**Kick-off: spray painting robot arm for the rental fleet**

Our customer rents spray booths to joinery and metal shops. It wants a floor-mounted, six-axis spray painting robot arm to go out with each booth: 300 a year. The arms move site every few weeks. People who have never seen one set them up, and beginners program them.

What it must do:
- Reach 1,660 mm from the floor axis to the wrist centre. Carry 6 kg, centred up to 100 mm ahead of the tool face and 50 mm off its axis.
- Turn ±150° on the floor axis, and roll the tool ±270° with its hoses on.
- Paint at 1 m/s on passes 1 m or more from the floor axis, over two shifts. Repeat within ±0.5 mm.
- Hold its load when power is cut.
- Survive a full-speed run past the end of any axis without losing a structural piece. The site must have it working again within an hour, without opening the body.
- Work in solvent paint mist, zone 1 to IEC 60079, sealed to IP65.
- Weigh under 200 kg. Everything fixed to the floor fits in 600 x 700 mm, cables, plugs and hoses excepted.
- Keep its position reference through nine months in store.

What it meets:
- Floor plate: four M16 anchors on a 320 mm square, and two 12 mm dowels, 115 mm forward and 172 mm to each side of centre.
- Tool face: ISO 9409-1-40-4-M6.
- The fleet's automatic gun: clamps on a 12 mm rod and takes five 8 mm hoses (atomising air, fan air, pilot air, paint, flush).
- The drive cabinet outside the booth: 220 V, for six servo motors of 4,950 W in total, with 24 V for auxiliaries. Air at 6 bar.

The maker is a jobbing foundry with a machine shop. It has no die-casting machines, and assembly is by hand.

---

**Where the 1,660 mm goes**

The shoulder (J2) sits 160 ahead of the floor axis (J1) and 420 up. That leaves 1,500 for two links. I take an upper arm of 600 and a forearm that runs 890 out and 135 up from the elbow: 160 + 600 + √(890² + 135²) = 1,660.

Equal links of 750 are the obvious alternative. They would take about 25 N m off the elbow axis (J3), but they carry the bulky elbow 150 further into the spray. I prefer that only a slim tube and the wrist go near the work, and I pay for it at J3.

My working masses, drives included, are 16 kg for the upper arm, 16 for the elbow, 10 for forearm and fork, and 4 for the tilting end. Stretched level with 6 kg at 100 ahead of the flange:

- J2: (16 x 0.3 + 16 x 0.6 + 10 x 1.2 + 4 x 1.5 + 6 x 1.7) x 9.81 = 418 N m
- J3: (10 x 0.6 + 4 x 0.9 + 6 x 1.1) x 9.81 = 159 N m

A parallel link would let the J3 drive sit in the turret. It saves J2 only (3.1 + 3.8) x 0.6 x 9.81 = 41 N m and adds pivots to seal against paint. J2 doesn't need the help, so each motor sits at its own joint, with no balancer.

**Motors in a solvent mist**

Flameproof motors are one way into zone 1. If their housings double the motor weights, J5's and J6's motors alone add (1.3 x 0.74 + 0.65 x 0.89) x 9.81 = 15 N m at J3, which has little to spare. Instead I put ordinary servos under gasketed covers and keep the inside under clean air.

A controller in a stainless box beside the base feeds four jets of 25 l/min in the turret. Tubes take the air on to the J2 and J3 covers and the tilting body. It returns along the cable way at 0.03 bar. The drives are enabled after 3 minutes at 80 l/min, so 240 l pass through about 21 l of room, and they are cut if pressure falls. The same covers, FKM gaskets and lip seals serve for IP65.

**Axis by axis**

J1 to J3 take the shocks, so they get bought cycloidal reducers with angular contact bearings. J4 to J6 get light strain wave units.

- **J1** must let the harness up its middle. The reducer is hollow, and the motor stands beside the axis on a 25:71 gear pair, 72 away. A 100 frame leaves 72 − 50 = 22 to the axis, exactly the radius of the cable bush. A 130 frame would leave 7. The stretched arm has about 65 kg m². Reaching 1 rad/s in 0.2 s takes 325 N m, against 460 rated.
- **J2:** a 2 kW motor through 121:1 gives 600 N m rated, for 418.
- **J3:** 750 W through 101:1 gives 190 N m, for 159 and perhaps 10 more from the elbow's own offset and the hoses. This is the tightest axis.
- **J5** carries 12 N m of payload, about 2 of its own body and an estimated 9 from the hoses, against 34. J4 sees a similar load, against 39.
- **J6** carries 6 x 9.81 x 0.05 = 3 N m plus about 4 from the hoses, against 17.8.

Every motor has a brake. J2's holds 12 x 121 = 1,452 N m and J3's 3.2 x 101 = 323. Those of J4 to J6 hold 97, 104 and 26, for about 23, 23 and 7. The J4 and J5 brakes act through belts, so a torn belt frees that axis. The manual has both belts changed every year, and the wrist propped before anyone reaches under it.

The upper arm bolts straight to the J2 output with twelve M10 screws on a 96 circle. At 30 kN each, friction holds 12 x 30,000 x 0.15 x 0.048 = 2,590 N m, against a peak of 1,500. Hardened washers spread the heads to 30,000 / 219 = 137 MPa on the aluminium.

The forearm is two turned 6061 tubes, 89 outside and 74 inside. J3's whole peak of 570 N m gives 570,000 / 36,100 = 16 MPa, and 6 kg at the wrist centre bends them by about 0.07 mm. That peak also tilts the J4 unit, so a second crossed roller bearing, 70 x 100 x 13, shares it. Its outer ring has 0.1 of play in the collar and finds its own centre, because two tightly located bearings would fight.

**Beginners and end stops**

At J1's full 160°/s the stretched arm holds ½ x 65 x 2.79² = 250 J. A rigid stop would send that into a casting. I use a 42CrMo4 pin with a neck of 16. It bends at about 16³ / 6 x 850 = 580 N m, so bending 25° absorbs 250 J. J2's energy is close to that and it uses the same pin. J3's 80 J bends a neck of 12 by 19°.

Only the neck bends, so the shank still slides out of its bore. A keeper washer holds it and an M5 thread takes a puller. Zero notches and a gauge key then reset the axis. J4 to J6 have only the controller's limits. Before release they need outside stops with a cheap piece that gives way, light enough for J3. J4 turns through 360° and J6 through 720°, so theirs need a loose dog between the lugs; that allows just under two turns, so J6 comes down to ±300°. The size of each piece still has to be worked out from its axis's energy, and the stops' weight from that.

**Wires inside, hoses outside**

A hollow wrist would hide the hoses. But the gun's bundle is 23 across and the wrist's leads fill 16, while the sleeve through J4 has a bore of 22. Hoses are also what a rental site changes most. So the wrist is a plain fork, and the hoses run outside it.

Between a clamp under the front tube and a strap on the gun post they have a free loop of 900. I estimate that the worst corner of J5 and J6 needs about 760. If the loop is fitted twisted it can swing into the spray, so each new path needs a dry run.

Twelve motor and encoder cables rise through J1. Four stop in the turret. Eight go on in a 42 conduit, with a loop at the shoulder and one at the elbow. The conduit's tightest bend at rest is about R 103 and its moving limit R 100, which is close: its bend over the whole travel of J2 and J3 must be worked out before release, and the loops lengthened if it falls short. J4's ±180° is spread over 900 of free cable, 200° a metre, for cable rated at 360.

The two base connectors differ in size and gender, so they can't be swapped. Behind a small cover of its own, a board with two lithium cells keeps the encoders counting for an estimated 8,000 hours. The cells stay live when the air fails, and could light the mist. Before release the backup circuit must be made intrinsically safe, encoders included. The limit on the cells' current still has to be worked out, from what six encoders and their cables can store.

**What the foundry makes**

At 300 a year, sand casting suits the hollow, curved links, and the shop machines its own castings. Base, gear housing and turret are ductile iron: they don't ride on J2, so their weight costs it nothing. Upper arm, elbow, fork, tilting body and the cast covers are A356. Castings mostly get 1 to 2° of draft, and 3 of stock on machined faces. The J2 motor's pilot must lie within 0.03 of its reducer's bore.

Round pieces are turned, and plates and brackets laser cut. The conduit's split liner, with its slanted bore, is sintered nylon. Input gears and pinion are hobbed and case-hardened.

**Putting it together**

Base, J1 reducer, gear housing and turret stack from below. The J1 motor drops in from above, then come the J2 drive and the arm. The elbow is built on the bench with its J3 and J4 drives and bolted on through the arm's open recess. The forearm tubes follow. The harness is wired to the rear plate on the bench and drawn in from behind, and the wrist is plugged in and bolted on. Then the covers go on, and last the valves, gun, purge box and hoses. Four M12 threads in the foot take lifting eyes.

**Against the brief**

The model doesn't have three changes due before release yet: it still has no stops on J4 to J6, a backup circuit that isn't intrinsically safe, and a purge box that isn't sealed.

- Reach 1,660: met. Payload 6 kg: within rated torque at every axis, but J3's margin is thin and the new stops' weight must still be added. Not shown for warm motors: little air moves under the covers after the purge, so their heat must be worked out too.
- Floor axis: ±170° by design; the hoses' loose bight on the floor, beside the purge box, is to be tested. Tool roll: ±360° by design, ±300° with its stop; the hose loop is to be tested.
- 1 m/s at 1 m: met for sweeps about the floor axis, 57°/s of J1's 160; up-and-down passes, which J2 and J3 share, to be tested. Two-shift life: to be tested.
- ±0.5 mm: to be tested. J1's gear play of 0.16 gives 0.16 / 53.25 / 43 x 1,660 = 0.12 mm at the wrist. The reducers' own lost motion comes on top, and one arc minute at J1 is already 0.48 mm; I must get their figures from the makers and add them up first.
- Holding without power: met, while the belts are whole.
- Overrun: to be tested on J1 to J3. By calculation their pins absorb the moving arm's energy, but I haven't added the spinning rotors' energy, the work of gravity at J2 and J3 and what a motor that still drives puts in, or worked out what the jolt does to the joints further out, J4's bearings above all. Both sums come before test and release, and may ask for a softer pin with more travel. The one-hour repair is to be tested too. Missed on J4 to J6, which have no mechanical stops.
- Zone 1: missed while the cells can light the mist; after that change it needs a type test. IP65: missed at the purge box, whose lid has no gasket yet; it needs one, or the controller a sealed housing of its own. The arm is to be tested.
- Mass: nominally 155 kg. With 55 for the base and 63 for the turret, my link masses add up to 164. Met either way; to be weighed.
- Floor space: met, about 491 x 592.
- Nine months in store: 6,570 hours against an estimated 8,000; to be tested.
- Floor plate: met. Anchors of its own would ask for four more holes, which the plate doesn't have, so the purge box hangs on the arm's foot by a welded bracket and two M8 screws, 2 clear of the floor. Tool face, gun rod and hoses: met. Motors: met, 1,500 + 2,000 + 750 + 400 + 200 + 100 = 4,950 W at 220 V. Air: met, the purge regulator takes 6 bar down to 4.
- Set-up by newcomers: to be tried with some.

design.py (build123d, millimetres) builds the pieces and their assembly, and ends with product, the parts list, where each made piece names the folder of its shop programs. Its other words: bodies: what moves as one, the first standing still; joins: how the copies of a body hold; joints: a tree, each at 0 in the pose drawn; couples: gears, screws, belts and cables; cables: drawn only; order: each copy with the way it comes from, and how far; show: about six seconds of the product at work; stands: false if it is held, hung or bolted down; mounted: what a wall, door or bench holds; yearly: how many are made in a year; spec: the ratings, loads, sizes and flows of such a product; drives: what moves each axis; tools: tool points with their payload; unit: two parts of one bought reducer or screw; tolerances: datums, sizes and fits that matter, by piece. Part 1 of 6:

FILE: design.py
"""Six-axis spray painting robot arm: 1,660 reach, 6 kg payload, all motors under covers."""
import functools
import math
from collections import namedtuple

from build123d import *


def ring(count, d, start=0, at=(0, 0)):
    """Places on a bolt circle."""
    return [polar(d / 2, start + 360 * k / count, at) for k in range(count)]


def polar(r, angle, at=(0, 0)):
    return at[0] + r * math.cos(math.radians(angle)), at[1] + r * math.sin(math.radians(angle))


def pairs(*places):
    """Places, and their mirror images across the first axis."""
    return [(u, side * v) for u, v in places for side in (1, -1)]


def triples(d):
    """Three groups of three screws, as on a cycloidal reducer's carrier."""
    return [polar(d / 2, group + step) for group in (60, 180, 300) for step in (-30, 0, 30)]


# ---- Axes ----
SHOULDER = (160, 420)  # J2: forward of J1, above the floor
UPPER_ARM = 600  # J2 to J3
ELBOW_RISE = 135  # J3 to the forearm's axis
FOREARM = 890  # J3 to the wrist centre
FLANGE = 105  # wrist centre to the tool flange
POSE = {"J1": 0, "J2": 10, "J3": -6, "J4": 35, "J5": 75, "J6": 0}  # from arm upright, forearm level, flange forward
RANGE = {"J1": (-170, 170), "J2": (-90, 150), "J3": (-100, 80), "J4": (-180, 180), "J5": (-115, 115), "J6": (-360, 360)}

# ---- Castings and fasteners ----
STOCK = 3  # machining stock on cast faces
DRAFT = 1.5
EDGE, SINK = 0.3, 0.5  # cut edges, and the mouths of open holes, are broken so much
IRON_WALL, ALU_WALL = 7, 5
GASKET, GASKET_GAP = 1, 0.8  # sheet thickness, and as squeezed
PITCH = {3: 0.5, 4: 0.7, 5: 0.8, 6: 1, 8: 1.25, 10: 1.5, 12: 1.75}
CLEARANCE = {3: 3.4, 4: 4.5, 5: 5.5, 6: 6.6, 8: 9, 10: 11}
HEAD = {3: 5.5, 4: 7, 5: 8.5, 6: 10, 8: 13, 10: 16}  # ISO 4762
COUNTERBORE = {3: 6, 4: 8, 5: 10, 6: 11, 8: 15, 10: 18}
FIT, DECK_FIT = 0.04, 0.15  # a pilot is this much under its bore
PRESS = 0.02  # interference of bearing rings and pins
WASHER = {8: (8.4, 16, 1.6), 10: (10.5, 20, 2)}  # ISO 7089
DOWEL, DOWEL_FIT = {4: 10, 6: 16}, 0.01  # diamond pins for H7 holes: length by diameter, and the head's play
KEY, SMALL_KEY = 6, 3  # the gauge keys that find each axis's zero

# ---- Base ----
FOOT, FOOT_HIGH = 380, 22
ANCHORS = pairs((160, 160), (-160, 160))  # for M16
FOOT_DOWELS = pairs((115, 172))
LIFTING_EYES = pairs((170, 116), (-170, 116))  # M12, for DIN 580 eyes and four slings round the folded arm
BARREL_D, BARREL_BORE, BASE_TOP = 326, 314, 204
BULKHEAD = (68, 92)  # the J1 reducer stands on it
REAR_X, REAR_WIDE, REAR_TOP, REAR_BEVEL = -257, 140, 203, 0.5  # connector box
REAR_SCREWS = [(y, z) for y in (-61.5, 61.5) for z in (38, 110, 182)]
BOTTOM_D, BOTTOM_Z, BOTTOM_THICK, BOTTOM_SCREWS = 300, 12, 5, ring(6, 286, 30)
BULKHEAD_PLUGS = ring(8, 240, 22.5)  # the casting is screwed down through these holes for milling
BASE_EARTH, PLATE_EARTH = (-100, 174), (19, 110)  # for the booth's bonding lead, and the supply's earth core
DRAIN_Y, DRAIN_Z = 175, 90  # a breather on the far side drains the well round the reducer
J1_INLET, J1_INLET_X, J1_INLET_Z = (62, 0), 174, 80  # grease enters under the reducer and leaves through the deck
SLEEVE_D, SLEEVE_BORE, SLEEVE_FLANGE, SLEEVE_SEAT, SLEEVE_TOP = 40, 36, 54, 86, 204
BUSH_D, BUSH_BORE, BUSH_LONG, BUSH_ROUND = 44, 35, 9, 4
# The two inlets differ in size and gender, so that neither hood fits the other's
Connector = namedtuple("Connector", "at flange window screws pins")
POWER = Connector((0, 58), 113, 86, pairs((51.5, 16), (-51.5, 16)), True)  # size 16B
SIGNAL = Connector((-16, 105), 80, 52, pairs((35, 16), (-35, 16)), False)  # size 6B
PLATE_THICK, PANEL_THICK = 4, 5
PURGE_INLET, EXHAUST_AT, SENSOR_AT, PURGE_WALL = (37, 116), (-215, 75), (-215, 130), REAR_WIDE / 2 + 1.5  # the last two on the connector box's far side
HARNESS_BRACKET, HARNESS_BRACKET_AT = (76, 28, 24), (32, 75)  # web, leg and width
HARNESS_BRACKET_HOLES, HARNESS_BRACKET_CLIP = [(-5.5, 21), (5.5, 21)], (9, 0)
BOARD, BOARD_THICK, BOARD_Z, BOARD_PLUG = (80, 44), 1.6, 159, (35, 0)
BOARD_SCREWS, BOARD_HOLE = pairs((35, 17), (-35, 17)), 3.2
HOLDER_YS, HOLDER_HOLES = (12.4, -12.4), [(-23.25, 6), (23.25, -6)]  # AA cell holders, Keystone 2460
HATCH, HATCH_WINDOW, HATCH_SCREWS = (112, 62), (84, 48), pairs((50, 22), (-50, 22))  # the battery cover

# ---- J1 drive ----
J1_CARRIER_D, J1_CASE_D, J1_FLANGE_D = 150, 182, 222
J1_FLANGE, J1_TOP = (136, 160), 168
J1_CARRIER_SCREWS, J1_CASE_SCREWS = triples(128), ring(8, 204, 22.5)
J1_MODULE, J1_PINION, J1_WHEEL, J1_REDUCTION = 1.5, 25, 71, 43
J1_MOTOR_AT = (-J1_MODULE * (J1_PINION + J1_WHEEL) / 2, 0)
J1_MESH = (176, 188)
PINION_WASHER = (6.6, 22, 3)  # hardened: it bridges the pinion's bore, and clamps the pinion to the shaft's shoulder
DECK_D, DECK, DECK_CEILING = 310, (200, 214), 189  # the gear housing's plate
J1_MOTOR_Z = 223  # the motor stands on an island
J1_BEARING, J1_BEARING_Z, J1_FLOAT = (50, 65, 7), 188.5, 0.5  # 6810, the centre gear's upper bearing; its outer ring floats
V_RING = (6.5, 4.5)  # its height on the deck's rim, and its body's width
BASE_CLIP_D, TURRET_CLIP_D, LEAD_CLIP_D = 32, 22, 16  # the harness clips on each side of J1
TURRET_CLIP, LEAD_CLIPS = (TURRET_CLIP_D / 2 + 9, -62), [(6, 49), (38, -8)]  # their screws
MANIFOLD_AT, MANIFOLD, MANIFOLD_SCREWS, MANIFOLD_JETS = (50, -38), (50, 30, 12), [(-20, 0), (20, 0)], pairs((9, 9), (-9, 9))
J1_CARRIER_DOWEL, J1_CASE_DOWEL, TURRET_DOWEL = polar(64, 120), (0, 102), (0, 145)
TURRET_SCREWS = [polar(145, angle) for angle in (58, 122, 238, 302)]

# ---- Turret ----
TURRET_D, TURRET_FOOT = 336, (211, 232)
TUB_REAR, TUB_HALF, SEAM_Z = -132, 95, 333
COVER_FRONT, COVER_SLOPE, COVER_TOP = 55, 18, 457  # the top's height over the J1 axis
COVER_SEAT, COVER_ROUND = 345, 8
COVER_SCREWS, FRONT_SCREWS = pairs((-39, 87), (-114, 73)), pairs((47, 40))  # the front pair
LEDGE_X, LEDGE_THICK = 44, 12  # under the cover's front edge
WEB_THICK, WEB_HIGH = 9, 50  # across the shell, where it carries the neck's rear wall
GUSSET_THICK, GUSSET_TOP = 15, 420  # ahead of the cover, from the shell's near wall up to the hub
PLINTH_R, PLINTH_TOP = 152, 241  # the step behind the turret's shell
SCREW_BOSS_D, SCREW_BOSS_TOP, REAR_BOSS, REAR_BOSS_D = 28, 242, (-155, 0), 22  # bosses on the flange: under its four screws, and at the rear
NECK_X, NECK = 58, (-66, 52)
HUB_R = 92
PORT_AT, PORT_R, PORT_Y = (0, 285), 44, -130
PORT_THREAD = 36
HOSE_BOSS, HOSE_BOSS_TOP = (-100, -97), 322

# ---- J2 and J3 drives: levels are y ----
ARM_INNER, ARM_SEAT, ARM_FLOOR, ARM_OUTER = -100, -128, -150, -188
Cycloid = namedtuple("Cycloid", "ratio flange_d case_d carrier_d seat flange rear case_m case_screws out_m out_screws dowel motor_face wall seal module")
J2 = Cycloid(121, 183, 150, 124, -70, 18, -58, 8, ring(12, 168, 15), 10, ring(12, 96, 15), (0, -55), -10, -30, (35, 52, 7), 1.25)
J3 = Cycloid(101, 133, 113, 94, -78, 14, -66, 5, ring(12, 123, 15), 8, ring(12, 72, 15), (0, -41), -34, -52, (30, 47, 7), 1)
INPUT_TEETH = 18
J2_COVER_Y, J2_COVER_END, J2_COVER_SCREWS = 58, 178, ring(4, 192, 45)
J3_COVER_Y, J3_COVER_END, J3_COVER_SCREWS = 71, 146, ring(4, 142, 45)

# ---- Hard stops: a pin's neck stalls the motor elastically; struck at full speed it bends, and the pin is changed ----
CrashPin = namedtuple("CrashPin", "shank deep neck fillet long sleeve lug")  # sleeve: diameter and length; lug: from the shank's face to the lug's edge
CRASH = CrashPin(28, 56, 16, 3, 30, (24, 18), 21)  # J1 and J2: 250 J in 25 degrees at 580 N m; 32 kN press the socket with 130 MPa
STOP = CrashPin(22, 40, 12, 2, 30, (20, 14), 22)  # J3: 83 J in 19 degrees at 245 N m; 12 kN press the socket with 105 MPa
KEEPER, KEEPER_WASHER = 6.5, (5.5, 18, 2)  # a screw so far beside the shank holds a washer over it
J1_STOP_R, J1_PIN_Z, J1_BOSS_D = 184, 196, 48  # the pin stands on the connector box
J1_LUG_R, J1_LUG_WIDE, J1_LUG_HIGH = 191, 34, 16  # on the front of the turret's flange
J2_STOP_R, J2_STOP_ANGLE, J2_BOSS_D, J2_BOSS_Y = 109, 44, 58, -166  # the pin's place on the arm, forward of the arm's line
J3_STOP_R, J3_STOP_ANGLE, J3_BOSS_D, J3_BOSS_Y = 82, 200, 48, -146
J2_LUG, J3_LUG = (97.5, 118, 13), (52, 91, 18)  # inner and outer radius, and thickness at the tip
OVERRUN, SLEEVE_STRETCH = 1, 0.4  # degrees from the controller's limit to the pin's sleeve, which is stretched over the neck


def stop_angles(joint, pin, r):
    """From the pin's place at zero to the faces of its two lugs, and the side that each lug lies on."""
    return [(end + side * (math.degrees(math.asin(pin.sleeve[0] / 2 / r)) + OVERRUN), side) for end, side in zip(RANGE[joint], (-1, 1))]


def keeper(pin):
    return pin.shank / 2 + KEEPER


J1_PIN, J1_KEEPER = (-J1_STOP_R, 0), (-J1_STOP_R - keeper(CRASH), 0)
J2_PIN, J2_KEEPER = (polar(J2_STOP_R + by, 90 - J2_STOP_ANGLE) for by in (0, keeper(CRASH)))
J3_PIN, J3_KEEPER = (polar(J3_STOP_R + by, 90 - J3_STOP_ANGLE, (0, UPPER_ARM)) for by in (0, keeper(STOP)))
J2_LUGS = [(90 - J2_STOP_ANGLE - angle, -side) for angle, side in stop_angles("J2", CRASH, J2_STOP_R)]  # on the turret
J3_LUGS = [(90 - J3_STOP_ANGLE + angle, side) for angle, side in stop_angles("J3", STOP, J3_STOP_R)]  # on the elbow

# ---- Upper arm: x across, z along it from J2 ----
ARM_ROWS = [(ARM_INNER + STOCK, 92, 67, 72), (-152, 90.5, 65.5, 70.5), (-179, 85, 47, 62), (ARM_OUTER, 80, 27, 56)]  # y, and half widths at shoulder, waist and elbow
ARM_WAIST_Z = 330
LOWER_RECESS = [(0, 0, 72), (0, 108, 30)]  # teardrops round the bolt circles
UPPER_RECESS = [(0, UPPER_ARM - 80, 30), (0, UPPER_ARM, 49)]
ARM_HUBS, HUB_RELIEF = [(0, 0), (0, UPPER_ARM)], (50, -134)  # a grease port in each hub
CLAMP_Z, CLAMP_HOLES, CLAMP_OUTSIDE = 62, [(-31, 0), (31, 0)], (78, 16)  # the strap over the conduit
CLAMP_SEAT, LINER_HIGH, LINER_BORE, LINER_LEAN = -158, 31, 41, 30  # under it a split liner squeezes the conduit by 1, and aims it out into its loop
CLAMP_SCREWS, CLAMP_Y = [(x, CLAMP_Z) for x, _ in CLAMP_HOLES], CLAMP_SEAT - 2 * LINER_HIGH
ARM_EARTH = (-16, 548)  # in the upper recess

# ---- Elbow housing: x forward, z up from J3 ----
ELBOW_REAR, ELBOW_FRONT, ELBOW_HALF, ELBOW_BOX = -84, 90, 69, (72, 204)
ELBOW_NECK_HALF, ELBOW_BARREL_R, ELBOW_CAP = 54, 70, (40, -114)
ELBOW_PORT_AT, ELBOW_PORT_Y = (2, 146), -84
ELBOW_SCREWS = [(side * y, z) for y, z in ((55, 190), (55, 90), (43, 58), (43, 18)) for side in (1, -1)]
VALVE_SCREWS, VALVE_Z = [(6, 0), (28, 0)], 205
VALVE_PAD, ELBOW_EARTHS = (-36, 52), pairs((-26, 10))  # the bonding leads of gun and upper arm start here
VALVE_BRACKET, VALVE_SHEET, VALVE_HOLES = (-16, 78, 54, 58), 4, [(-9, 40), (9, 40)]  # rear, front, width, height

# ---- J4 drive: levels are x ----
J4_UNIT_OD = 115  # flange diameter
J4_UNIT_FT = 9  # flange thickness
J4_UNIT_PCD = 102  # flange bolt circle
J4_UNIT_N = 12  # flange screws
J4_UNIT_HOLE = 4.5  # flange screw holes
J4_UNIT_BODY = 90  # body diameter below and above the flange, h7 below
J4_UNIT_DEPTH = 27.5  # body below the seat
J4_UNIT_OUTZ = 21  # output face above the seat
J4_UNIT_PILOT = 4  # the output stands so far out of the body
J4_UNIT_L = 55.5  # length of the hollow shaft, which is the length over all
J4_UNIT_BORE = 29  # free bore for cables
J4_UNIT_SHAFT = 35  # shaft diameter at the output
J4_UNIT_OUTD = 76  # output face diameter
J4_UNIT_OPCD = 57  # output bolt circle
J4_UNIT_ON = 12  # output threads
J4_UNIT_OM = 4  # output thread
J4_UNIT_IND = 42  # input end diameter, h7
J4_UNIT_IPCD = 35.5  # input bolt circle
J4_UNIT_IM = 3  # input threads, six, for a pulley or rotor
J4_SEAT, J4_CUP_D, J4_CUP_REAR, J4_CLOCKING = 96, 94, 61, 15
J4_SCREWS, J4_OUT_SCREWS, J4_IN_SCREWS = ring(J4_UNIT_N, J4_UNIT_PCD, J4_CLOCKING), ring(J4_UNIT_ON, J4_UNIT_OPCD), ring(6, J4_UNIT_IPCD)
J4_OUTPUT = J4_SEAT + J4_UNIT_OUTZ
J4_INPUT = J4_OUTPUT + 1 - J4_UNIT_L
J4_SLEEVE_SCREWS = ring(2, 37, 15)
J4_BEARING, J4_BEARING_X, J4_ROLLERS, J4_SEAL = (70, 100, 13), 121, (84.2, 4.9), (80, 95, 8)  # crossed rollers: their circle and diameter
J4_SHIM, J4_PLAY, J4_HUB_PILOT = (91, 100, 0.5), 0.1, 44  # the outer ring finds its own centre, on a shim that is measured to suit
J4_CAP_X, J4_CAP_GAP, J4_CAP_SCREWS = 136, 0.1, ring(12, 109)  # the cap bears on the ring, and stops short of the collar
J4_POSTS, J4_PLATE, J4_BELT_X = [(side * y, z) for y, z in ((22, 32), (39, -3)) for side in (1, -1)], (37, 41), 54
J4_SLEEVE_REAR, J4_SHAFT_ROOM, J4_ENCODER_ROOM = 40, 24, (46, 2.5)  # a scallop in the adapter and a recess in the cover clear the motor's ends
ELBOW_CLIP, ELBOW_CLIP_POST = (-34, 29), 20  # the harness clip behind the port: its screw on the motor's plate
J4_PLATE_TOP, J4_JACK, J4_JACK_LONG = 42, (sum(J4_PLATE) / 2, 0), 25  # a set screw from the elbow's top pushes the plate down
COLLAR_D, COLLAR = 118, (J4_SEAT + J4_UNIT_FT, 145)
BELT_PITCH, BELT_WIDE, SMALL_PULLEY, J4_PULLEY, J4_BELT_TEETH, J5_BELT_TEETH = 5, 9, 22, 33, 49, 82
J4_CENTRES, J5_CENTRES = 53.03, BELT_PITCH * (J5_BELT_TEETH - SMALL_PULLEY) / 2
J4_REDUCTION, J5_REDUCTION, J6_REDUCTION = 50, 80, 80

# ---- Forearm: levels are x ----
TUBE_D, TUBE_BORE, TUBE_PILOT, TUBE_SCREWS = 89, 74, 78, ring(8, 99, 22.5)
TUBE_ENDS, TUBE_DOWEL = (158, 428, 668), (0, -49.5)
HOSE_CLIP_X, HOSE_CLIP_Z, HOSE_CLIP_TURN = 617, -44, -30  # the hose clamp's screw and flat under the front tube, turned about its axis
HOSE_CLIP_D, HOSE_CLIP_LEAN, HOSE_CLIP_FLAT = 21, 75, (12, 28, 20)  # its liner squeezes the hoses by 1; the flat: behind and ahead of the screw, and across

# ---- Wrist fork: from the wrist centre ----
FORK_REAR, FORK_R, FORK_HALF, SLOT_HALF, SLOT_END = TUBE_ENDS[2] - FOREARM, 53, 62, 42, -100
FORK_SIDE = [(0, 0, FORK_R), (-178, 18, 31), (-178, -18, 31)]
FORK_SCREWS = pairs(polar(49.3, 40), (-72, 45), (-178, 43))
FORK_COVER_Y = 84
J5_SEAT, J5_OUTPUT, J5_SCREWS, J5_OUT_SCREWS, J5_DOWEL = -50, -30, ring(8, 82, 22.5), ring(8, 32), polar(24, 22.5)
J5_PLATE, J5_REAR, J5_BELT_Y = (-52, -48), -65, -72
J5_PLATE_SCREWS = pairs((-J5_CENTRES - 42.5, 24), (-J5_CENTRES + 42.5, 24))
J5_BEARING, J5_BEARING_Y, J5_FLOAT, J5_SEAL = (60, 78, 10), 52, 1, (60, 75, 8)  # the outer ring floats; the reducer alone locates J5
J5_TRACK = 59.9  # the seal's track on the trunnion, which the bearing slides over on its way to its seat
FORK_LUG_Y, FORK_BRACKET_Y, FORK_CLIP_D = -20, -6, 16  # a bracket reaches back into the tube, and its clip takes J4's twist
J6_CLIP, J6_CLIP_D = (-106, -2), 12  # under the far cover, where the J6 leads' loop starts
PLUG_LONG, PLUG_D = 36, (13, 11)  # the in-line plugs of the J5 and J6 motors: power and encoder

# ---- Tilting body: x toward the flange ----
TILT_REAR, TILT_FRONT, TILT_HALF, TILT_HIGH, NOSE_R = -58, 66, 39, 36, 40
TILT_BOSS = 67
TILT_ROOM, TILT_CHANNEL = (-23, 24, 27), (31, 13)  # cored round the J6 motor, and along its plugs
TILT_SCREWS = pairs((28, 28), (-28, 28))
TRUNNION_SCREWS, TRUNNION_PILOT, TRUNNION_BORE, RELIEF_D, RELIEF_Y = ring(4, 51, 45), 42, 30, 32, (39, 47)
J6_SCREWS, J6_OUTPUT, J6_REAR, J6_MOTOR_FACE = ring(8, 69, 22.5), 91, 50, 42
J6_ADAPTER_SCREWS, J6_OUT_SCREWS, J6_DOWEL = ring(4, 53), ring(8, 38, 22.5), (19, 0)
TOOL_THREADS, TOOL_PIN = ring(4, 40, 45), (0, 20)  # ISO 9409-1-40-4-M6

# ---- Gun, valves and purge box ----
ADAPTER_THICK, POST_WIDE, POST_LONG, ROD_D, ROD_X, GUN_Z = 12, 28, 146, 12, 249, 60
POST_SCREWS = [(0, -7), (0, 7)]
BOX_AT, BOX, BOX_SHEET, BOX_CLEAR = (-129, -298), (200, 208, 250), 1.5, 2  # the box hangs on the arm's foot, so far clear of the floor
BOX_BRACKET, BOX_BRACKET_SHEET, BOX_BRACKET_HOLES = (34, 60, 64), 3, pairs((16, 20))  # web, leg and width
BOX_BRACKET_PLACE = (-106, BOX_AT[1] + BOX[1] / 2 + BOX_BRACKET[0])  # on the foot, between an anchor and the barrel
PANEL_HOLE, PANEL_Z = 30.5, 150  # the regulator's knob stands out of the box's front wall
CONDUIT_D, BUNDLE_D = 42, 23  # the bundle: room for the gun's five hoses round its bonding lead
STRAP_X, STRAP_TURN, STRAP_LEAN = 140, 45, 60  # the bundle is strapped to a flat of the post, leaning to its axis, so that no pull reaches the gun's ports

# ---- AC servo motors, by their makers' frames and with their stock shafts ----
Servo = namedtuple("Servo", "watts torque brake frame long flange pilot pilot_high circle m shaft shaft_long key plug mouth kg")  # plug: the power plug, behind the face
MOTORS = {
    "J1": Servo(1500, 4.77, 8, 100, 180, 10, 95, 3, 115, 8, 19, 45, 6, 85, "front", 5.6),
    "J2": Servo(2000, 6.37, 12, 130, 175, 12, 110, 6, 145, 8, 22, 55, 8, 82, "front", 8.2),
    "J3": Servo(750, 2.39, 3.2, 80, 148, 8, 70, 3, 90, 6, 19, 35, 6, 52, "rear", 3.1),
    "J4": Servo(400, 1.27, 1.3, 60, 122, 6, 50, 3, 70, 4, 14, 30, 5, 57, "front", 1.7),
    "J5": Servo(200, 0.64, 1.3, 60, 108, 6, 50, 3, 70, 4, 14, 30, 5, 34, "rear", 1.3),
    "J6": Servo(100, 0.32, 0.32, 40, 95, 5, 30, 2.5, 46, 3, 8, 25, 3, 38, "side", 0.65),
}


def motor_screws(joint, at=(0, 0)):
    return ring(4, MOTORS[joint].circle, 45, at)


# ---- Frames of the links, in the pose as drawn ----
ARM = Pos(SHOULDER[0], 0, SHOULDER[1]) * Rot(0, POSE["J2"], 0)
ELBOW = ARM * Pos(0, 0, UPPER_ARM) * Rot(0, POSE["J3"], 0)
NOSE = ELBOW * Pos(0, 0, ELBOW_RISE)
FORE = NOSE * Rot(POSE["J4"], 0, 0)
FORK = FORE * Pos(FOREARM, 0, 0)
TILT = FORK * Rot(0, POSE["J5"], 0)
TOOL = TILT * Rot(POSE["J6"], 0, 0)
HUB = Pos(SHOULDER[0], 0, SHOULDER[1])
FLOOR = Pos(0, 0, 0)


# ================================================================ Sketches and features
# A place on a face is (y, z) across X, (x, z) across Y and (x, y) across Z; its level is the third coordinate.

def point(axis, level, at=(0, 0)):
    u, v = at
    return Vector({"X": (level, u, v), "Y": (u, level, v), "Z": (u, v, level)}[axis[-1]])


def direction(way):
    return point(way, -1 if way[0] == "-" else 1)


def across(axis, level):
    return {"X": Plane.YZ.offset(level), "Y": Plane.XZ.offset(-level), "Z": Plane.XY.offset(level)}[axis[-1]]


def moved(places, by):
    return [(u + by[0], v + by[1]) for u, v in places]


def belt(wheels, inset=0):
    """The sketch inside a belt laid anticlockwise round wheels (u, v, r); a negative r is a hollow curve."""
    wheels = [(Vector(u, v), r - inset) for u, v, r in wheels]
    runs, edges = [], []
    for (a, ra), (b, rb) in zip(wheels, wheels[1:] + wheels[:1]):
        along, lean = (b - a).normalized(), (ra - rb) / (b - a).length
        out = along * lean + Vector(along.Y, -along.X) * math.sqrt(1 - lean ** 2)
        runs.append((a + out * ra, b + out * rb, out))
    for (centre, r), (_, arrive, before), (leave, end, after) in zip(wheels, runs[-1:] + runs[:-1], runs):
        if (leave - arrive).length > 1e-6:
            turn = math.degrees(math.atan2(before.cross(after).Z, before.dot(after)))
            turn = turn % 360 if r > 0 else -(-turn % 360)
            edges.append(Edge.make_three_point_arc(arrive, centre + before.rotate(Axis.Z, turn / 2) * r, leave))
        edges.append(Edge.make_line(leave, end))
    return Face(Wire(edges))


def corners(*places):
    """The wheels of a polygon's corners (u, v) or (u, v, radius), anticlockwise."""
    wheels = []
    for a, b, c in zip(places[-1:] + places[:-1], places, places[1:] + places[:1]):
        r, here = (*b, 0)[2], Vector(b[:2])
        back, on = (Vector(a[:2]) - here).normalized(), (Vector(c[:2]) - here).normalized()
        centre = here + (back + on) * (r / abs(on.cross(back).Z) if r else 0)
        wheels.append((centre.X, centre.Y, math.copysign(r, on.cross(back).Z)))
    return wheels


def rectangle(u0, u1, v0, v1, r=0):
    return corners((u0, v0, r), (u1, v0, r), (u1, v1, r), (u0, v1, r))


def prism(axis, sketch, start, end, draft=0):
    """A sketch extruded from one level to another; with draft it narrows toward the end."""
    face, travel = across(axis, start) * sketch, point(axis, end - start)
    if face.normal_at().dot(travel) < 0:
        face = -face
    return Solid.extrude_taper(face, travel, draft) if draft else Solid.extrude(face, travel)


def parted(axis, sketch, low, high, draft=DRAFT):
    """A sketch extruded both ways from the parting at level 0, with draft."""
    return (prism(axis, sketch, 0, low, draft) + prism(axis, sketch, 0, high, draft)).solid()


def revolved(axis, profile, at=(0, 0)):
    """A half section of corners (radius, level) or (radius, level, fillet), turned about the axis."""
    area = sum(a[0] * b[1] - b[0] * a[1] for a, b in zip(profile, profile[1:] + profile[:1]))
    section = Plane.XZ * belt(corners(*(profile if area > 0 else profile[::-1])))
    return Plane(point(axis, 0, at), x_dir=across(axis, 0).x_dir, z_dir=point(axis, 1)) * Solid.revolve(section, 360, Axis.Z)


def rod(axis, d, start, end, at=(0, 0), draft=0, edge=0):
    """A round boss; with draft it narrows toward the end, where its edge may be rounded."""
    less = abs(end - start) * math.tan(math.radians(draft))
    return revolved(axis, [(0, start), (d / 2, start), (d / 2 - less, end, edge), (0, end)], at)


def level_edges(shape, axis, level):
    return [e for e in shape.edges() if all(abs((e @ t).dot(point(axis, 1)) - level) < 1e-3 for t in (0, 0.4, 1))]


def rounded(solid, r, axis, *levels):
    return solid.fillet(r, [e for level in levels for e in level_edges(solid, axis, level)])


Cut = namedtuple("Cut", "kind way level places d depth more")
CUTS = {}  # the machined features of each piece, in order
OVER = 2 * STOCK + 1  # a cut clears this much above its face


def piece(make):
    """Builds a piece once, and keeps the list of its machined features."""
    @functools.cache
    @functools.wraps(make)
    def built():
        CUTS["open"] = CUTS[make.__name__] = []
        return make()
    return built


def cut(feature, solids):
    CUTS["open"].append(feature)
    add(solids, mode=Mode.SUBTRACT)


def sunk(way, level, places, profile):
    """Holes of a half section (radius, depth), sunk into the face that looks along way."""
    sign = direction(way).dot(point(way, 1))
    return [revolved(way, [(r, level - sign * depth) for r, depth in profile], at) for at in places]


def face_off(way, level, wall=None):
    """Faces the piece: nothing stands beyond this level, or nothing behind a wall."""
    sign = direction(way).dot(point(way, 1))
    cut(Cut("face", way, level, [], 0, 0, dict(wall=wall)), [prism(way, belt(rectangle(-999, wall or 999, -999, 999)), level, level + sign * 30)])


def face_round(way, level, wheels):
    """Faces the piece round an island, whose side is milled too."""
    sign = direction(way).dot(point(way, 1))
    cut(Cut("island", way, level, [], 0, 0, dict(wheels=wheels)), [prism(way, (belt(rectangle(-999, 999, -999, 999)) - belt(wheels)).face(), level, level + sign * 30)])


def pocket(way, floor, wheels, high):
    """Mills an outline down to its floor, from so high above."""
    sign = direction(way).dot(point(way, 1))
    cut(Cut("pocket", way, floor, [], 0, high, dict(wheels=wheels)), [prism(way, belt(wheels), floor, floor + sign * high)])


def bore(way, level, d, depth, places=((0, 0),), cored=0, fit=False, over=0):
    """A flat-bottomed bore, cut from over above its mouth; cored is the hole that is there already. A fit is H7, with a lead-in."""
    mouth = [(d / 2 + 0.6, 0), (d / 2, 0.6)] if fit else [(d / 2, -over)]
    cut(Cut("bore", way, level, places, d, depth, dict(cored=cored, fit=fit, over=over)), sunk(way, level, places, [(0, mouth[0][1]), *mouth, (d / 2, depth), (0, depth)]))


def line_bore(way, level, d, depth):
    """An H7 bore through a far wall: roughed from that wall's side, and finished through the near bores in their set-up."""
    cut(Cut("line", way, level, [(0, 0)], d, depth, {}), sunk(way, level, [(0, 0)], [(0, 0), (d / 2, 0), (d / 2, depth), (0, depth)]))


def seat(way, level, d, places=((0, 0),), cored=0, over=OVER):
    """A round spot face."""
    bore(way, level, d, 0, places, cored, over=over)


def pilot(way, level, d, depth, stock_d):
    """Turns the outside down to a pilot."""
    cut(Cut("pilot", way, level, [(0, 0)], d, depth, dict(stock=stock_d)), sunk(way, level, [(0, 0)], [(d / 2 - 0.6, 0), (stock_d / 2 + 2, 0), (stock_d / 2 + 2, depth), (d / 2, depth), (d / 2, 0.6)]))


def drill_point(d, angle=140):
    return d / 2 / math.tan(math.radians(angle / 2))


def holes(way, level, places, d, depth, ream=False, over=0, further=1):
    """Drilled holes, full size to depth; under a reamed one the drill goes further."""
    end = [(d / 2 - 0.1, depth), (d / 2 - 0.1, depth + further), (0, depth + further + drill_point(d - 0.2))] if ream else [(0, depth + drill_point(d))]
    cut(Cut("ream" if ream else "drill", way, level, places, d, depth, dict(over=over, further=further)), sunk(way, level, places, [(0, -over), (d / 2, -over), (d / 2, depth), *end]))


def pin_socket(way, level, at, screw, pin):
    """A crash pin slips into an H7 bore and stands on its floor; beside it lies the keeper's thread."""
    bore(way, level, pin.shank, pin.deep, [at], fit=True)
    tapped(way, level, [screw], 5, 12)


def countersinks(way, level, places, d):
    """Breaks the mouths of holes of diameter d."""
    cut(Cut("sink", way, level, places, d, SINK, {}), sunk(way, level, places, [(0, 0), (d / 2 + SINK, 0), (d / 2, SINK), (0, SINK)]))


def dowel_hole(way, level, at, d, further=1):
    """Reamed for half of a dowel."""
    holes(way, level, [at], d, DOWEL[d] / 2 + 0.5, ream=True, further=further)


def zero_notch(way, level, angle, radii, depth, at=(0, 0), wide=KEY):
    """A radial slot between two radii. At the axis's zero it lines up with its mate on the next link, and a forked gauge key enters both."""
    ends, sign = [polar(r, angle, at) for r in radii], direction(way).dot(point(way, 1))
    cut(Cut("notch", way, level, ends, wide, depth, {}), [prism(way, belt([(*end, wide / 2) for end in ends]), level + sign, level - sign * depth)])


def counterbores(way, level, places, d, over):
    """Flat seats for screw heads, sunk to level from over above it."""
    cut(Cut("counterbore", way, level, places, d, 0, dict(over=over)), sunk(way, level, places, [(0, -over), (d / 2, -over), (d / 2, 0), (0, 0)]))


def screw_holes(way, level, places, m, grip, over=0):
    """Clearance holes under heads that bear at level; with over, the heads are sunk."""
    if over:
        counterbores(way, level, places, COUNTERBORE[m], over)
    holes(way, level, places, CLEARANCE[m], grip + 1)


def tapped(way, level, places, m, depth, pitch=None, deep=None):
    """Tapped holes; the drill goes two pitches further, or as deep as given."""
    pitch = pitch or PITCH[m]
    core, deep = m - pitch, deep or depth + 2 * pitch
    cut(Cut("tap", way, level, places, m, depth, dict(pitch=pitch, drilled=deep)),
        sunk(way, level, places, [(0, 0), (m / 2, 0), (m / 2, depth), (core / 2, depth), (core / 2, deep), (0, deep + drill_point(core))]))


def turn(axis, outside, inside=()):
    """A turned blank: its outside and its bore, as (diameter, level) from the low end to the high end."""
    inside = inside or [(0, outside[0][1]), (0, outside[-1][1])]
    CUTS["open"].append(Cut("turn", "+" + axis, 0, [], 0, 0, dict(outside=outside, inside=inside)))
    add(revolved(axis, [(d / 2, level) for d, level in [*outside, *inside[::-1]]]))


def rim(d, low, high):
    """A turned diameter between two faces, with both of its edges broken."""
    return [(d - 2 * EDGE, low), (d, low + EDGE), (d, high - EDGE), (d - 2 * EDGE, high)]


def pour(casting):
    """Starts a piece from its casting: the skin less the cored room."""
    skin, room = casting
    add(skin)
    if room:
        add(room, mode=Mode.SUBTRACT)


# ================================================================ Castings, with their stock: (skin, cored room)

@functools.cache
def base_casting():
    r, half = BARREL_D / 2, REAR_WIDE / 2
    with BuildPart() as skin:
        add(revolved("Z", [(0, FOOT_HIGH), (r + 9, FOOT_HIGH), (r + 3.5, FOOT_HIGH + 5, 8), (r, BASE_TOP + STOCK), (0, BASE_TOP + STOCK)]))
        box = prism("Z", belt(rectangle(REAR_X - 6, -120, -half - 2, half + 2)), FOOT_HIGH, REAR_TOP, 1.1)
        box = box.chamfer(12, None, [e for e in level_edges(box, "Z", REAR_TOP) if abs(e.center().Y) > 1])
        box = box.fillet(5, [e for e in box.edges() if e.center().Z > REAR_TOP - 20 and abs((e % 0).X) > 0.9])
        for side in box.faces().filter_by(GeomType.PLANE).filter_by(lambda f: abs(f.normal_at().X) < 0.01 and f.normal_at().Z > 0):  # the rear face runs out on cast bevels, which leave it no square edge
            box = box.split(Plane((REAR_X + REAR_BEVEL, side.center().Y, side.center().Z), z_dir=side.normal_at() + direction("-X")), Keep.BOTTOM)
        add(box)
        add(prism("Z", belt(rectangle(-FOOT / 2, FOOT / 2, -FOOT / 2, FOOT / 2, 32)), FOOT_HIGH, -STOCK, DRAFT))
        add(rod("Z", J1_BOSS_D + 8, REAR_TOP - 5, BASE_TOP + STOCK, J1_PIN, 3))
        add(prism("Z", belt(rectangle(r - 4, J1_INLET_X + 0.5, -13, 13, 3)), FOOT_HIGH, J1_INLET_Z + 14, 1.1))
        add(prism("Z", belt(rectangle(-15, 15, r - 6, DRAIN_Y + 1, 3)), FOOT_HIGH, BASE_TOP + STOCK, 1.1))
    bore_r, (low, high) = BARREL_BORE / 2, BULKHEAD
    with BuildPart() as room:
        add(revolved("Z", [(0, -STOCK), (147, -STOCK), (147, BOTTOM_Z - STOCK), (134, BOTTOM_Z - STOCK), (134, 24, 4), (bore_r, 28, 6), (bore_r, low + 8, 6), (90, low + 8, 8), (78, low, 8),
                           (22, low, 6), (22, high + STOCK), (70, high + STOCK), (70, high + 7), (82, high + 7, 3), (90, low + 18, 6), (bore_r, low + 18, 6), (bore_r, BASE_TOP + STOCK), (0, BASE_TOP + STOCK)]))
        add(rod("X", 22, 70, r + 10, (0, J1_INLET_Z)), mode=Mode.SUBTRACT)
        box = rounded(prism("X", belt(rectangle(-half + 9, half - 9, 30, REAR_TOP - 8, 14)), REAR_X + 16, -r - 3), 5, "X", REAR_X + 16, -r - 3)
        add([box, prism("X", belt(rectangle(-48, 48, 36, 184, 10)), REAR_X - 6, REAR_X + 24), prism("X", belt(rectangle(-42, 42, 32, 72, 10)), -r - 12, -125)])
        add([rod("Z", J1_BOSS_D, REAR_TOP, J1_PIN_Z - CRASH.deep - 8, J1_PIN, edge=8), rod("Z", KEEPER_WASHER[1] + 14, REAR_TOP, J1_PIN_Z - 22, J1_KEEPER, edge=5)], mode=Mode.SUBTRACT)
    return skin.part, room.part


J1_ISLAND = rectangle(*[at + side * MOTORS["J1"].frame / 2 for at in J1_MOTOR_AT for side in (-1, 1)], 10)


@functools.cache
def gear_housing_casting():
    low, top, skirt = DECK[0], DECK[1] + STOCK, J1_FLANGE[1] - STOCK
    r, bore_r = DECK_D / 2 + STOCK, J1_CASE_D / 2 - STOCK
    with BuildPart() as skin:
        add(revolved("Z", [(0, top), (r + 0.5, top), (r, low, 2), (114, low, 5), (112.5, skirt), (bore_r, skirt), (bore_r - 1.5, DECK_CEILING - STOCK, 3), (0, DECK_CEILING - STOCK)]))
        add(prism("Z", belt(J1_ISLAND, -STOCK), top, J1_MOTOR_Z + STOCK, DRAFT))
    return skin.part, None


def tub_plan(front):
    """The turret and its cover, seen from above."""
    rear = [(-110, TUB_HALF, 16), (TUB_REAR, 60, 16), (TUB_REAR - 1.5, 0, 200), (TUB_REAR, -60, 16), (-110, -TUB_HALF, 16)]
    return corners(*rear, *front, *[(x, -y, r) for x, y, r in front[::-1] if y])


TUB = tub_plan([(66, -TUB_HALF, 50), (136, -42, 40), (139, 0, 100)])
HOOD = tub_plan([(COVER_FRONT, -TUB_HALF, COVER_ROUND)])
NECK_SIDE = corners((NECK_X, 240, 20), (134, 240, 20), (140, 300, 70), (215, 360, 20), (170, 508, 20), (NECK_X, 478, 20))


def tub(inset, low, high):
    """The turret's lower shell; ahead of the cover its top falls toward the front."""
    front = [(NECK_X + 8 - inset, high + 2 - inset), (NECK_X - inset, high + 2 - inset), (NECK_X - inset, high + 5), (-200, high + 5)] if inset else [(NECK_X + 8, high + 2), (-200, high + 2)]
    return prism("Z", belt(TUB, inset), low, high + 6) & parted("Y", belt(corners((-200, low - 9), (200, low - 9), (200, 230), *front)), -120, 120, 1.2)


def lug(at, d, centre=(0, 0)):
    """A boss that grows out of a barrel."""
    return belt([(*at, d / 2), (*(0.8 * u + 0.2 * c for u, c in zip(at, centre)), d / 2 + 3)])


def stop_lug(angle, side, inner, outer, thick, top, centre=(0, 0)):
    """A lug on a joint's hub, whose face at the pin's level lies on a radius."""
    grow = -top * math.tan(math.radians(DRAFT))
    outline = [(*polar(side * v, angle + 90, polar(u, angle, centre)), r) for u, v, r in ((inner, 0, 2), (outer, 0, 2), (outer, thick, 9), (inner, thick + 0.7 * (outer - inner), 4))]
    return prism("Y", belt(corners(*outline[::side]), -grow), 0, top, DRAFT)


def gusset():
    """A rib that takes J2's torque from the neck's near rear corner out to the shell's wall."""
    low, root = SEAM_Z - LEDGE_THICK, NECK[0] + GUSSET_THICK
    slope = prism("X", belt(corners((-TUB_HALF, low), (root, low), (root, GUSSET_TOP), (-TUB_HALF, SEAM_Z))), 0, SHOULDER[0])
    rib = prism("Y", belt(rectangle(NECK_X, NECK_X + GUSSET_THICK, 0, COVER_TOP)), 0, -TUB_HALF, DRAFT)
    return slope & rib & prism("Z", belt(TUB), 0, COVER_TOP)

@functools.cache
def turret_casting():
    r, (low, high), (px, pz) = TURRET_D / 2, TURRET_FOOT, PORT_AT
    near, far = J2.seat - STOCK, J2_COVER_Y + STOCK
    with BuildPart() as skin:
        add(revolved("Z", [(0, low - 9), (r, low - 9), (r, high - 3, 5), (90, high + 2), (0, high + 2)]))
        add(parted("Y", belt(rectangle(-200, 200, low - 2 * STOCK, 300)), -180, 180, 1.05), mode=Mode.INTERSECT)
        add(rod("Z", 2 * PLINTH_R, low + 10, PLINTH_TOP + 4) & parted("Y", belt(rectangle(-200, HOSE_BOSS[0], low, PLINTH_TOP + 2)), -180, 180, 1.2))
        add(tub(0, low + 10, SEAM_Z + STOCK))
        bosses = [belt([(x, y, SCREW_BOSS_D / 2), (x, y / 2, SCREW_BOSS_D / 2 + 2)]) for x, y in TURRET_SCREWS]
        add([prism("Z", boss, low + 10, SCREW_BOSS_TOP + 6) & parted("Y", belt(rectangle(-200, 200, low, SCREW_BOSS_TOP + 3)), -180, 180, 1.2) for boss in bosses])
        add(rod("Z", REAR_BOSS_D, low + 10, PLINTH_TOP + 9, REAR_BOSS) & parted("Y", belt(rectangle(-200, 0, low, PLINTH_TOP + 5)), -20, 20))
        add(rounded(parted("Y", belt(NECK_SIDE), *NECK), 14, "Y", *NECK))
        add(gusset())
        add(revolved("Y", [(0, near), (HUB_R, near), (HUB_R + 2, 0), (HUB_R + 0.4, far), (0, far)], SHOULDER))
        add([stop_lug(*face, inner, *J2_LUG[1:], top, SHOULDER) for face in J2_LUGS for inner, top in ((HUB_R - 8, near + 2), (J2_LUG[0], ARM_INNER + CRASH.lug))])
        add(parted("Y", belt(rectangle(r - 33, J1_LUG_R, J1_PIN_Z + CRASH.lug, J1_PIN_Z + CRASH.lug + J1_LUG_HIGH, 3)), -J1_LUG_WIDE / 2, J1_LUG_WIDE / 2))
        add([prism("Y", lug(at, 20, SHOULDER), 0, far, DRAFT) for at in moved(J2_COVER_SCREWS, SHOULDER)])
        port = belt([(px - PORT_R + 4, low + 14, 6), (px + PORT_R - 4, low + 14, 6), (px, pz, PORT_R + 2)])
        add(rounded(prism("Y", port, -80, PORT_Y + 8, 2), 4, "Y", PORT_Y + 8))
        add(rod("Y", 68, PORT_Y + 12, PORT_Y - STOCK, PORT_AT, 8))
        add(prism("Z", belt([(*HOSE_BOSS, 12), (HOSE_BOSS[0], -80, 13)]), low + 10, HOSE_BOSS_TOP))
    with BuildPart() as room:
        add(tub(IRON_WALL, low - 2 * STOCK, SEAM_Z + STOCK))
        inner = (NECK[0] + IRON_WALL, NECK[1] - IRON_WALL)
        add(rounded(parted("Y", belt(NECK_SIDE, IRON_WALL), *inner), 8, "Y", *inner))
        add(rod("Y", 2 * HUB_R, near - 5, J2.motor_face + STOCK, SHOULDER), mode=Mode.SUBTRACT)
        add(prism("Y", belt(rectangle(LEDGE_X, NECK_X + IRON_WALL, SEAM_Z - LEDGE_THICK, SEAM_Z + 10, 3)), -TUB_HALF, TUB_HALF), mode=Mode.SUBTRACT)
        add(prism("Y", belt(rectangle(NECK_X + IRON_WALL - WEB_THICK, NECK_X + IRON_WALL, SEAM_Z - WEB_HIGH, SEAM_Z, 3)), -TUB_HALF, TUB_HALF), mode=Mode.SUBTRACT)
        add([rod("Z", 19, SEAM_Z + 10, SEAM_Z - 22, at, edge=4) for at in FRONT_SCREWS], mode=Mode.SUBTRACT)
        add([rod("Z", 19, low - 10, SEAM_Z + 10, at) for at in [*COVER_SCREWS, HOSE_BOSS]], mode=Mode.SUBTRACT)
        add(rod("Y", 2 * (HUB_R - IRON_WALL), far, J2.motor_face + STOCK, SHOULDER, edge=3))
        add(rod("Y", J2.case_d - 2 * STOCK, near, J2.wall - STOCK, SHOULDER, 2, 6))
        add(rod("Y", 28, J2.wall - 10, J2.motor_face + 10, SHOULDER))
        add(rod("Y", 72, -70, PORT_Y + 16, PORT_AT, edge=8))
        add(rod("Y", 26, PORT_Y + 20, PORT_Y - STOCK, PORT_AT))
    return skin.part, room.part


def hood(inset, low):
    """The turret cover's faceted form, and with inset its inside."""
    slope = math.radians(COVER_SLOPE)
    roof = Plane((0, 0, COVER_TOP - inset / math.cos(slope)), x_dir=(math.cos(slope), 0, math.sin(slope)), z_dir=(-math.sin(slope), 0, math.cos(slope)))
    plan = corners(*[(*at, inset) for at in ((COVER_FRONT, TUB_HALF), (-110, TUB_HALF), (TUB_REAR, 60), (TUB_REAR, -60), (-110, -TUB_HALF), (COVER_FRONT, -TUB_HALF))])
    form = prism("Z", belt(plan, inset), low, 520, 1.2).split(roof, Keep.BOTTOM)
    for (x, y), angle, drop in (((0, TUB_HALF), 90, 24), ((0, -TUB_HALF), -90, 24), ((TUB_REAR, 0), 180, 26), ((-121, 77.5), 148, 25), ((-121, -77.5), -148, 25), ((COVER_FRONT, 0), 0, 12)):
        out = Vector(polar(1, angle))
        normal = (out * 0.72 + roof.z_dir).normalized()
        form = form.split(Plane(Vector(x, y, COVER_TOP + x * math.tan(slope) - drop) - normal * inset, z_dir=normal), Keep.BOTTOM)
    return form.fillet(COVER_ROUND - inset, [e for e in form.edges() if e.center().Z > low + 1])


@functools.cache
def turret_cover_casting():
    low = SEAM_Z + GASKET_GAP - STOCK
    scallops = [belt([(x, y, 7), (*polar(20, math.copysign(0 if x > 0 else 90 if x > -100 else 148, y), (x, y)), 9)]) for x, y in COVER_SCREWS + FRONT_SCREWS]
    with BuildPart() as skin:
        add(hood(0, low))
        add([prism("Z", scallop, COVER_SEAT + 1.5, 500, -1.2) for scallop in scallops], mode=Mode.SUBTRACT)
    with BuildPart() as room:
        add(hood(ALU_WALL, low))
        add([prism("Z", Face(scallop.outer_wire().offset_2d(ALU_WALL - 0.5)), low - 1, 500, -1.2) for scallop in scallops], mode=Mode.SUBTRACT)
    return skin.part, room.part


def motor_cover_casting(start, outside, ears, ear_d):
    """A bell of (radius, y, fillet) from its flange to its end, with four ears."""
    low, (_, end, _) = start + GASKET_GAP - STOCK, outside[-1]
    inside = [(r - ALU_WALL, y - (ALU_WALL if y == end else 2), max(f - 3, 3)) for r, y, f in outside[2:]]
    with BuildPart() as skin:
        add(revolved("Y", [(0, low), (outside[0][0] + 0.4, low), *outside, (0, end)]))
        add([prism("Y", lug(at, ear_d), low, outside[0][1] + 2.5, 2) for at in ears])
    return skin.part, revolved("Y", [(0, low), (outside[1][0] - ALU_WALL + 0.4, low), *inside, (0, end - ALU_WALL)])


@functools.cache
def j2_cover_casting():
    return motor_cover_casting(J2_COVER_Y, [(HUB_R, 68, 2), (88, 68, 1.5), (86, 150, 12), (58, 162, 6), (56, J2_COVER_END, 10)], J2_COVER_SCREWS, 17)


@functools.cache
def j3_cover_casting():
    return motor_cover_casting(J3_COVER_Y, [(ELBOW_BARREL_R - 2, 81, 2), (64, 81, 1.5), (62, 132, 16), (48, J3_COVER_END, 12)], J3_COVER_SCREWS, 15)


def arm_outline(shoulder, waist, elbow):
    """Two hubs joined by hollow flanks."""
    flank = 0.88 * (ARM_WAIST_Z ** 2 + waist ** 2 - shoulder ** 2) / (2 * (shoulder - waist))
    return belt([(0, 0, shoulder), (waist + flank, ARM_WAIST_Z, -flank), (0, UPPER_ARM, elbow), (-waist - flank, ARM_WAIST_Z, -flank)])


def arm_form(rows):
    return Solid.make_loft([(across("Y", y) * arm_outline(*widths)).outer_wire() for y, *widths in rows], ruled=True)


@functools.cache
def upper_arm_casting():
    inner, wall = ARM_INNER + STOCK, IRON_WALL - 1
    with BuildPart() as skin:
        form = arm_form(ARM_ROWS)
        add(rounded(rounded(form, 14, "Y", ARM_ROWS[1][0]), 4, "Y", ARM_ROWS[2][0], ARM_OUTER))
        add(rod("Y", J2_BOSS_D, inner, J2_BOSS_Y, J2_PIN, 6, 9))
        add([rounded(prism("Y", belt(recess), ARM_FLOOR, ARM_OUTER - 2, -4), 4, "Y", ARM_FLOOR) for recess in (LOWER_RECESS, UPPER_RECESS)], mode=Mode.SUBTRACT)
        add([rod("Y", 17, ARM_FLOOR + 2, CLAMP_SEAT - 2, at, 3) for at in CLAMP_SCREWS])
    with BuildPart() as room:
        rows = [(ARM_INNER - wall, *(w - wall for w in ARM_ROWS[0][1:])), *((y + lift, *(w - wall for w in widths)) for (y, *widths), lift in zip(ARM_ROWS[1:], (2, 4.5, wall)))]
        add(rounded(arm_form(rows), 4, "Y", rows[0][0]))
        add(prism("Y", belt(corners((-120, -120), (120, -120), (120, 60), (40, 86), (-40, 86), (-120, 60))), 0, -200), mode=Mode.SUBTRACT)
        add(prism("Y", belt(corners((-120, 560), (-30, 534), (30, 534), (120, 560), (120, 700), (-120, 700))), 0, -200), mode=Mode.SUBTRACT)
        add([prism("Y", belt(recess, -wall), ARM_FLOOR - 8, ARM_OUTER - 2, -4) - prism("Y", belt(rectangle(-56, 56, 84, 536)), 0, -200) for recess in (LOWER_RECESS, UPPER_RECESS)], mode=Mode.SUBTRACT)
        boss = rounded(prism("Y", belt([(*J3_PIN, J3_BOSS_D / 2), (J3_PIN[0], 555, J3_BOSS_D / 2 + 1)]), inner, J3_BOSS_Y), 6, "Y", J3_BOSS_Y)
        add([boss, rod("Y", J2_BOSS_D + 2, inner, J2_BOSS_Y - 2, J2_PIN, 6, 9)], mode=Mode.SUBTRACT)
        add([rod("Y", joint.case_d - 2, inner, ARM_SEAT + 7, (0, z), 2, 3) for joint, z in ((J2, 0), (J3, UPPER_ARM))])
        add([rod("Y", HUB_RELIEF[0], ARM_SEAT + 8, HUB_RELIEF[1], at, 5, 3) for at in ARM_HUBS])
    return skin.part, room.part


ELBOW_SIDE = corners((ELBOW_REAR - 5, ELBOW_BOX[0]), (56, ELBOW_BOX[0], 22), (56, ELBOW_BOX[1], 22), (ELBOW_REAR - 5, ELBOW_BOX[1]))
ELBOW_NECK = corners((ELBOW_REAR - 5, 5), (0, 5), (30, -55), (90, -12, 16), (88, 110), (ELBOW_REAR - 5, 110))


def elbow_nose(end):
    """From the square box to the round J4 seat; its top is ridged for draft."""
    rows = [(20, ELBOW_HALF - 1, 63, 18), (55, ELBOW_HALF - 3, 62, 34), (end, COLLAR_D / 2 + 1, COLLAR_D / 2, COLLAR_D / 2 - 3)]
    sections = [across("X", x) * Pos(0, ELBOW_RISE) * belt(corners((-w, -h, r), (w, -h, r), (w, h, r), (0, h + w / 40, 20), (-w, h, r))) for x, w, h, r in rows]
    return Solid.make_loft([section.outer_wire() for section in sections]) & parted("Y", belt(rectangle(0, end - 0.5, 0, 300)), -80, 80, 1.2)


@functools.cache
def elbow_casting():
    near, far, rear, front, wall = J3.seat - STOCK, J3_COVER_Y + STOCK, ELBOW_REAR - 5, ELBOW_FRONT + STOCK, ALU_WALL + 1
    with BuildPart() as skin:
        for side, half, r in ((ELBOW_SIDE, ELBOW_HALF, 14), (ELBOW_NECK, ELBOW_NECK_HALF, 6)):
            form = parted("Y", belt(side), -half, half, 1.2)
            add(form.fillet(r, [e for y in (-half, half) for e in level_edges(form, "Y", y) if e.center().X > rear + 3 and (side is ELBOW_SIDE or e.center().Z < 100)]))
        add(elbow_nose(front + 1.5))
        add(revolved("Y", [(0, near), (ELBOW_BARREL_R - 1.7, near), (ELBOW_BARREL_R, 0), (ELBOW_BARREL_R - 1.6, far), (0, far)]))
        add([stop_lug(*face, *J3_LUG, ARM_INNER + STOP.lug) for face in J3_LUGS])
        add([prism("Y", lug(at, 18), 0, far, DRAFT) for at in J3_COVER_SCREWS])
        add(revolved("Y", [(0, -50), (52, -50), (50, -ELBOW_HALF - 1, 4), (44, -78, 4), (31, -79, 3), (29, ELBOW_PORT_Y - STOCK), (0, ELBOW_PORT_Y - STOCK)], ELBOW_PORT_AT))
        add(parted("Y", belt(rectangle(*VALVE_PAD, 185, VALVE_Z + STOCK + 0.6, 3)), -24, 24))
    with BuildPart() as room:
        add(rounded(prism("X", belt(rectangle(-ELBOW_HALF + wall, ELBOW_HALF - wall, ELBOW_BOX[0] + wall + 1, ELBOW_BOX[1] - wall - 1, 12)), ELBOW_REAR + 14, 36), 5, "X", ELBOW_REAR + 14))
        add(rod("X", 110, 20, 72, (0, ELBOW_RISE), edge=6))
        add(rounded(prism("Y", belt(corners((ELBOW_REAR + 14, 14, 6), (78, 14, 8), (70, 120, 6), (ELBOW_REAR + 14, 120, 6))), J3.motor_face - 4, ELBOW_NECK_HALF - wall), 4, "Y", J3.motor_face - 4, ELBOW_NECK_HALF - wall))
        add(rod("Y", 110, J3.motor_face - 10, J3.motor_face + STOCK), mode=Mode.SUBTRACT)
        add(prism("X", belt(rectangle(-24, 24, 188, 210, 4)), *VALVE_PAD), mode=Mode.SUBTRACT)
        add(rod("Y", 122, far, J3.motor_face + STOCK, edge=3))
        add(rod("Y", J3.case_d - 2 * STOCK, near, J3.wall - STOCK, draft=2, edge=3))
        add(rod("Y", 24, J3.wall - 10, J3.motor_face + 10))
        add(rod("X", J4_CUP_D - 2 * STOCK, 60, front + 1.5, (0, ELBOW_RISE)))
        add(prism("X", belt(ELBOW_WINDOW), rear, ELBOW_REAR + 22))
        add(rod("Y", 26, -50, ELBOW_PORT_Y - STOCK, ELBOW_PORT_AT))
    return skin.part, room.part


ELBOW_WINDOW = corners((-35, 24, 6), (35, 24, 6), (35, 94, 4), (52, 104, 6), (52, 185, 14), (-52, 185, 14), (-52, 104, 6), (-35, 94, 4))
ELBOW_LID = corners((-52, 8, 9), (52, 8, 9), (52, 68, 6), (66, 78, 9), (66, 202, 14), (-66, 202, 14), (-66, 78, 9), (-52, 68, 6))
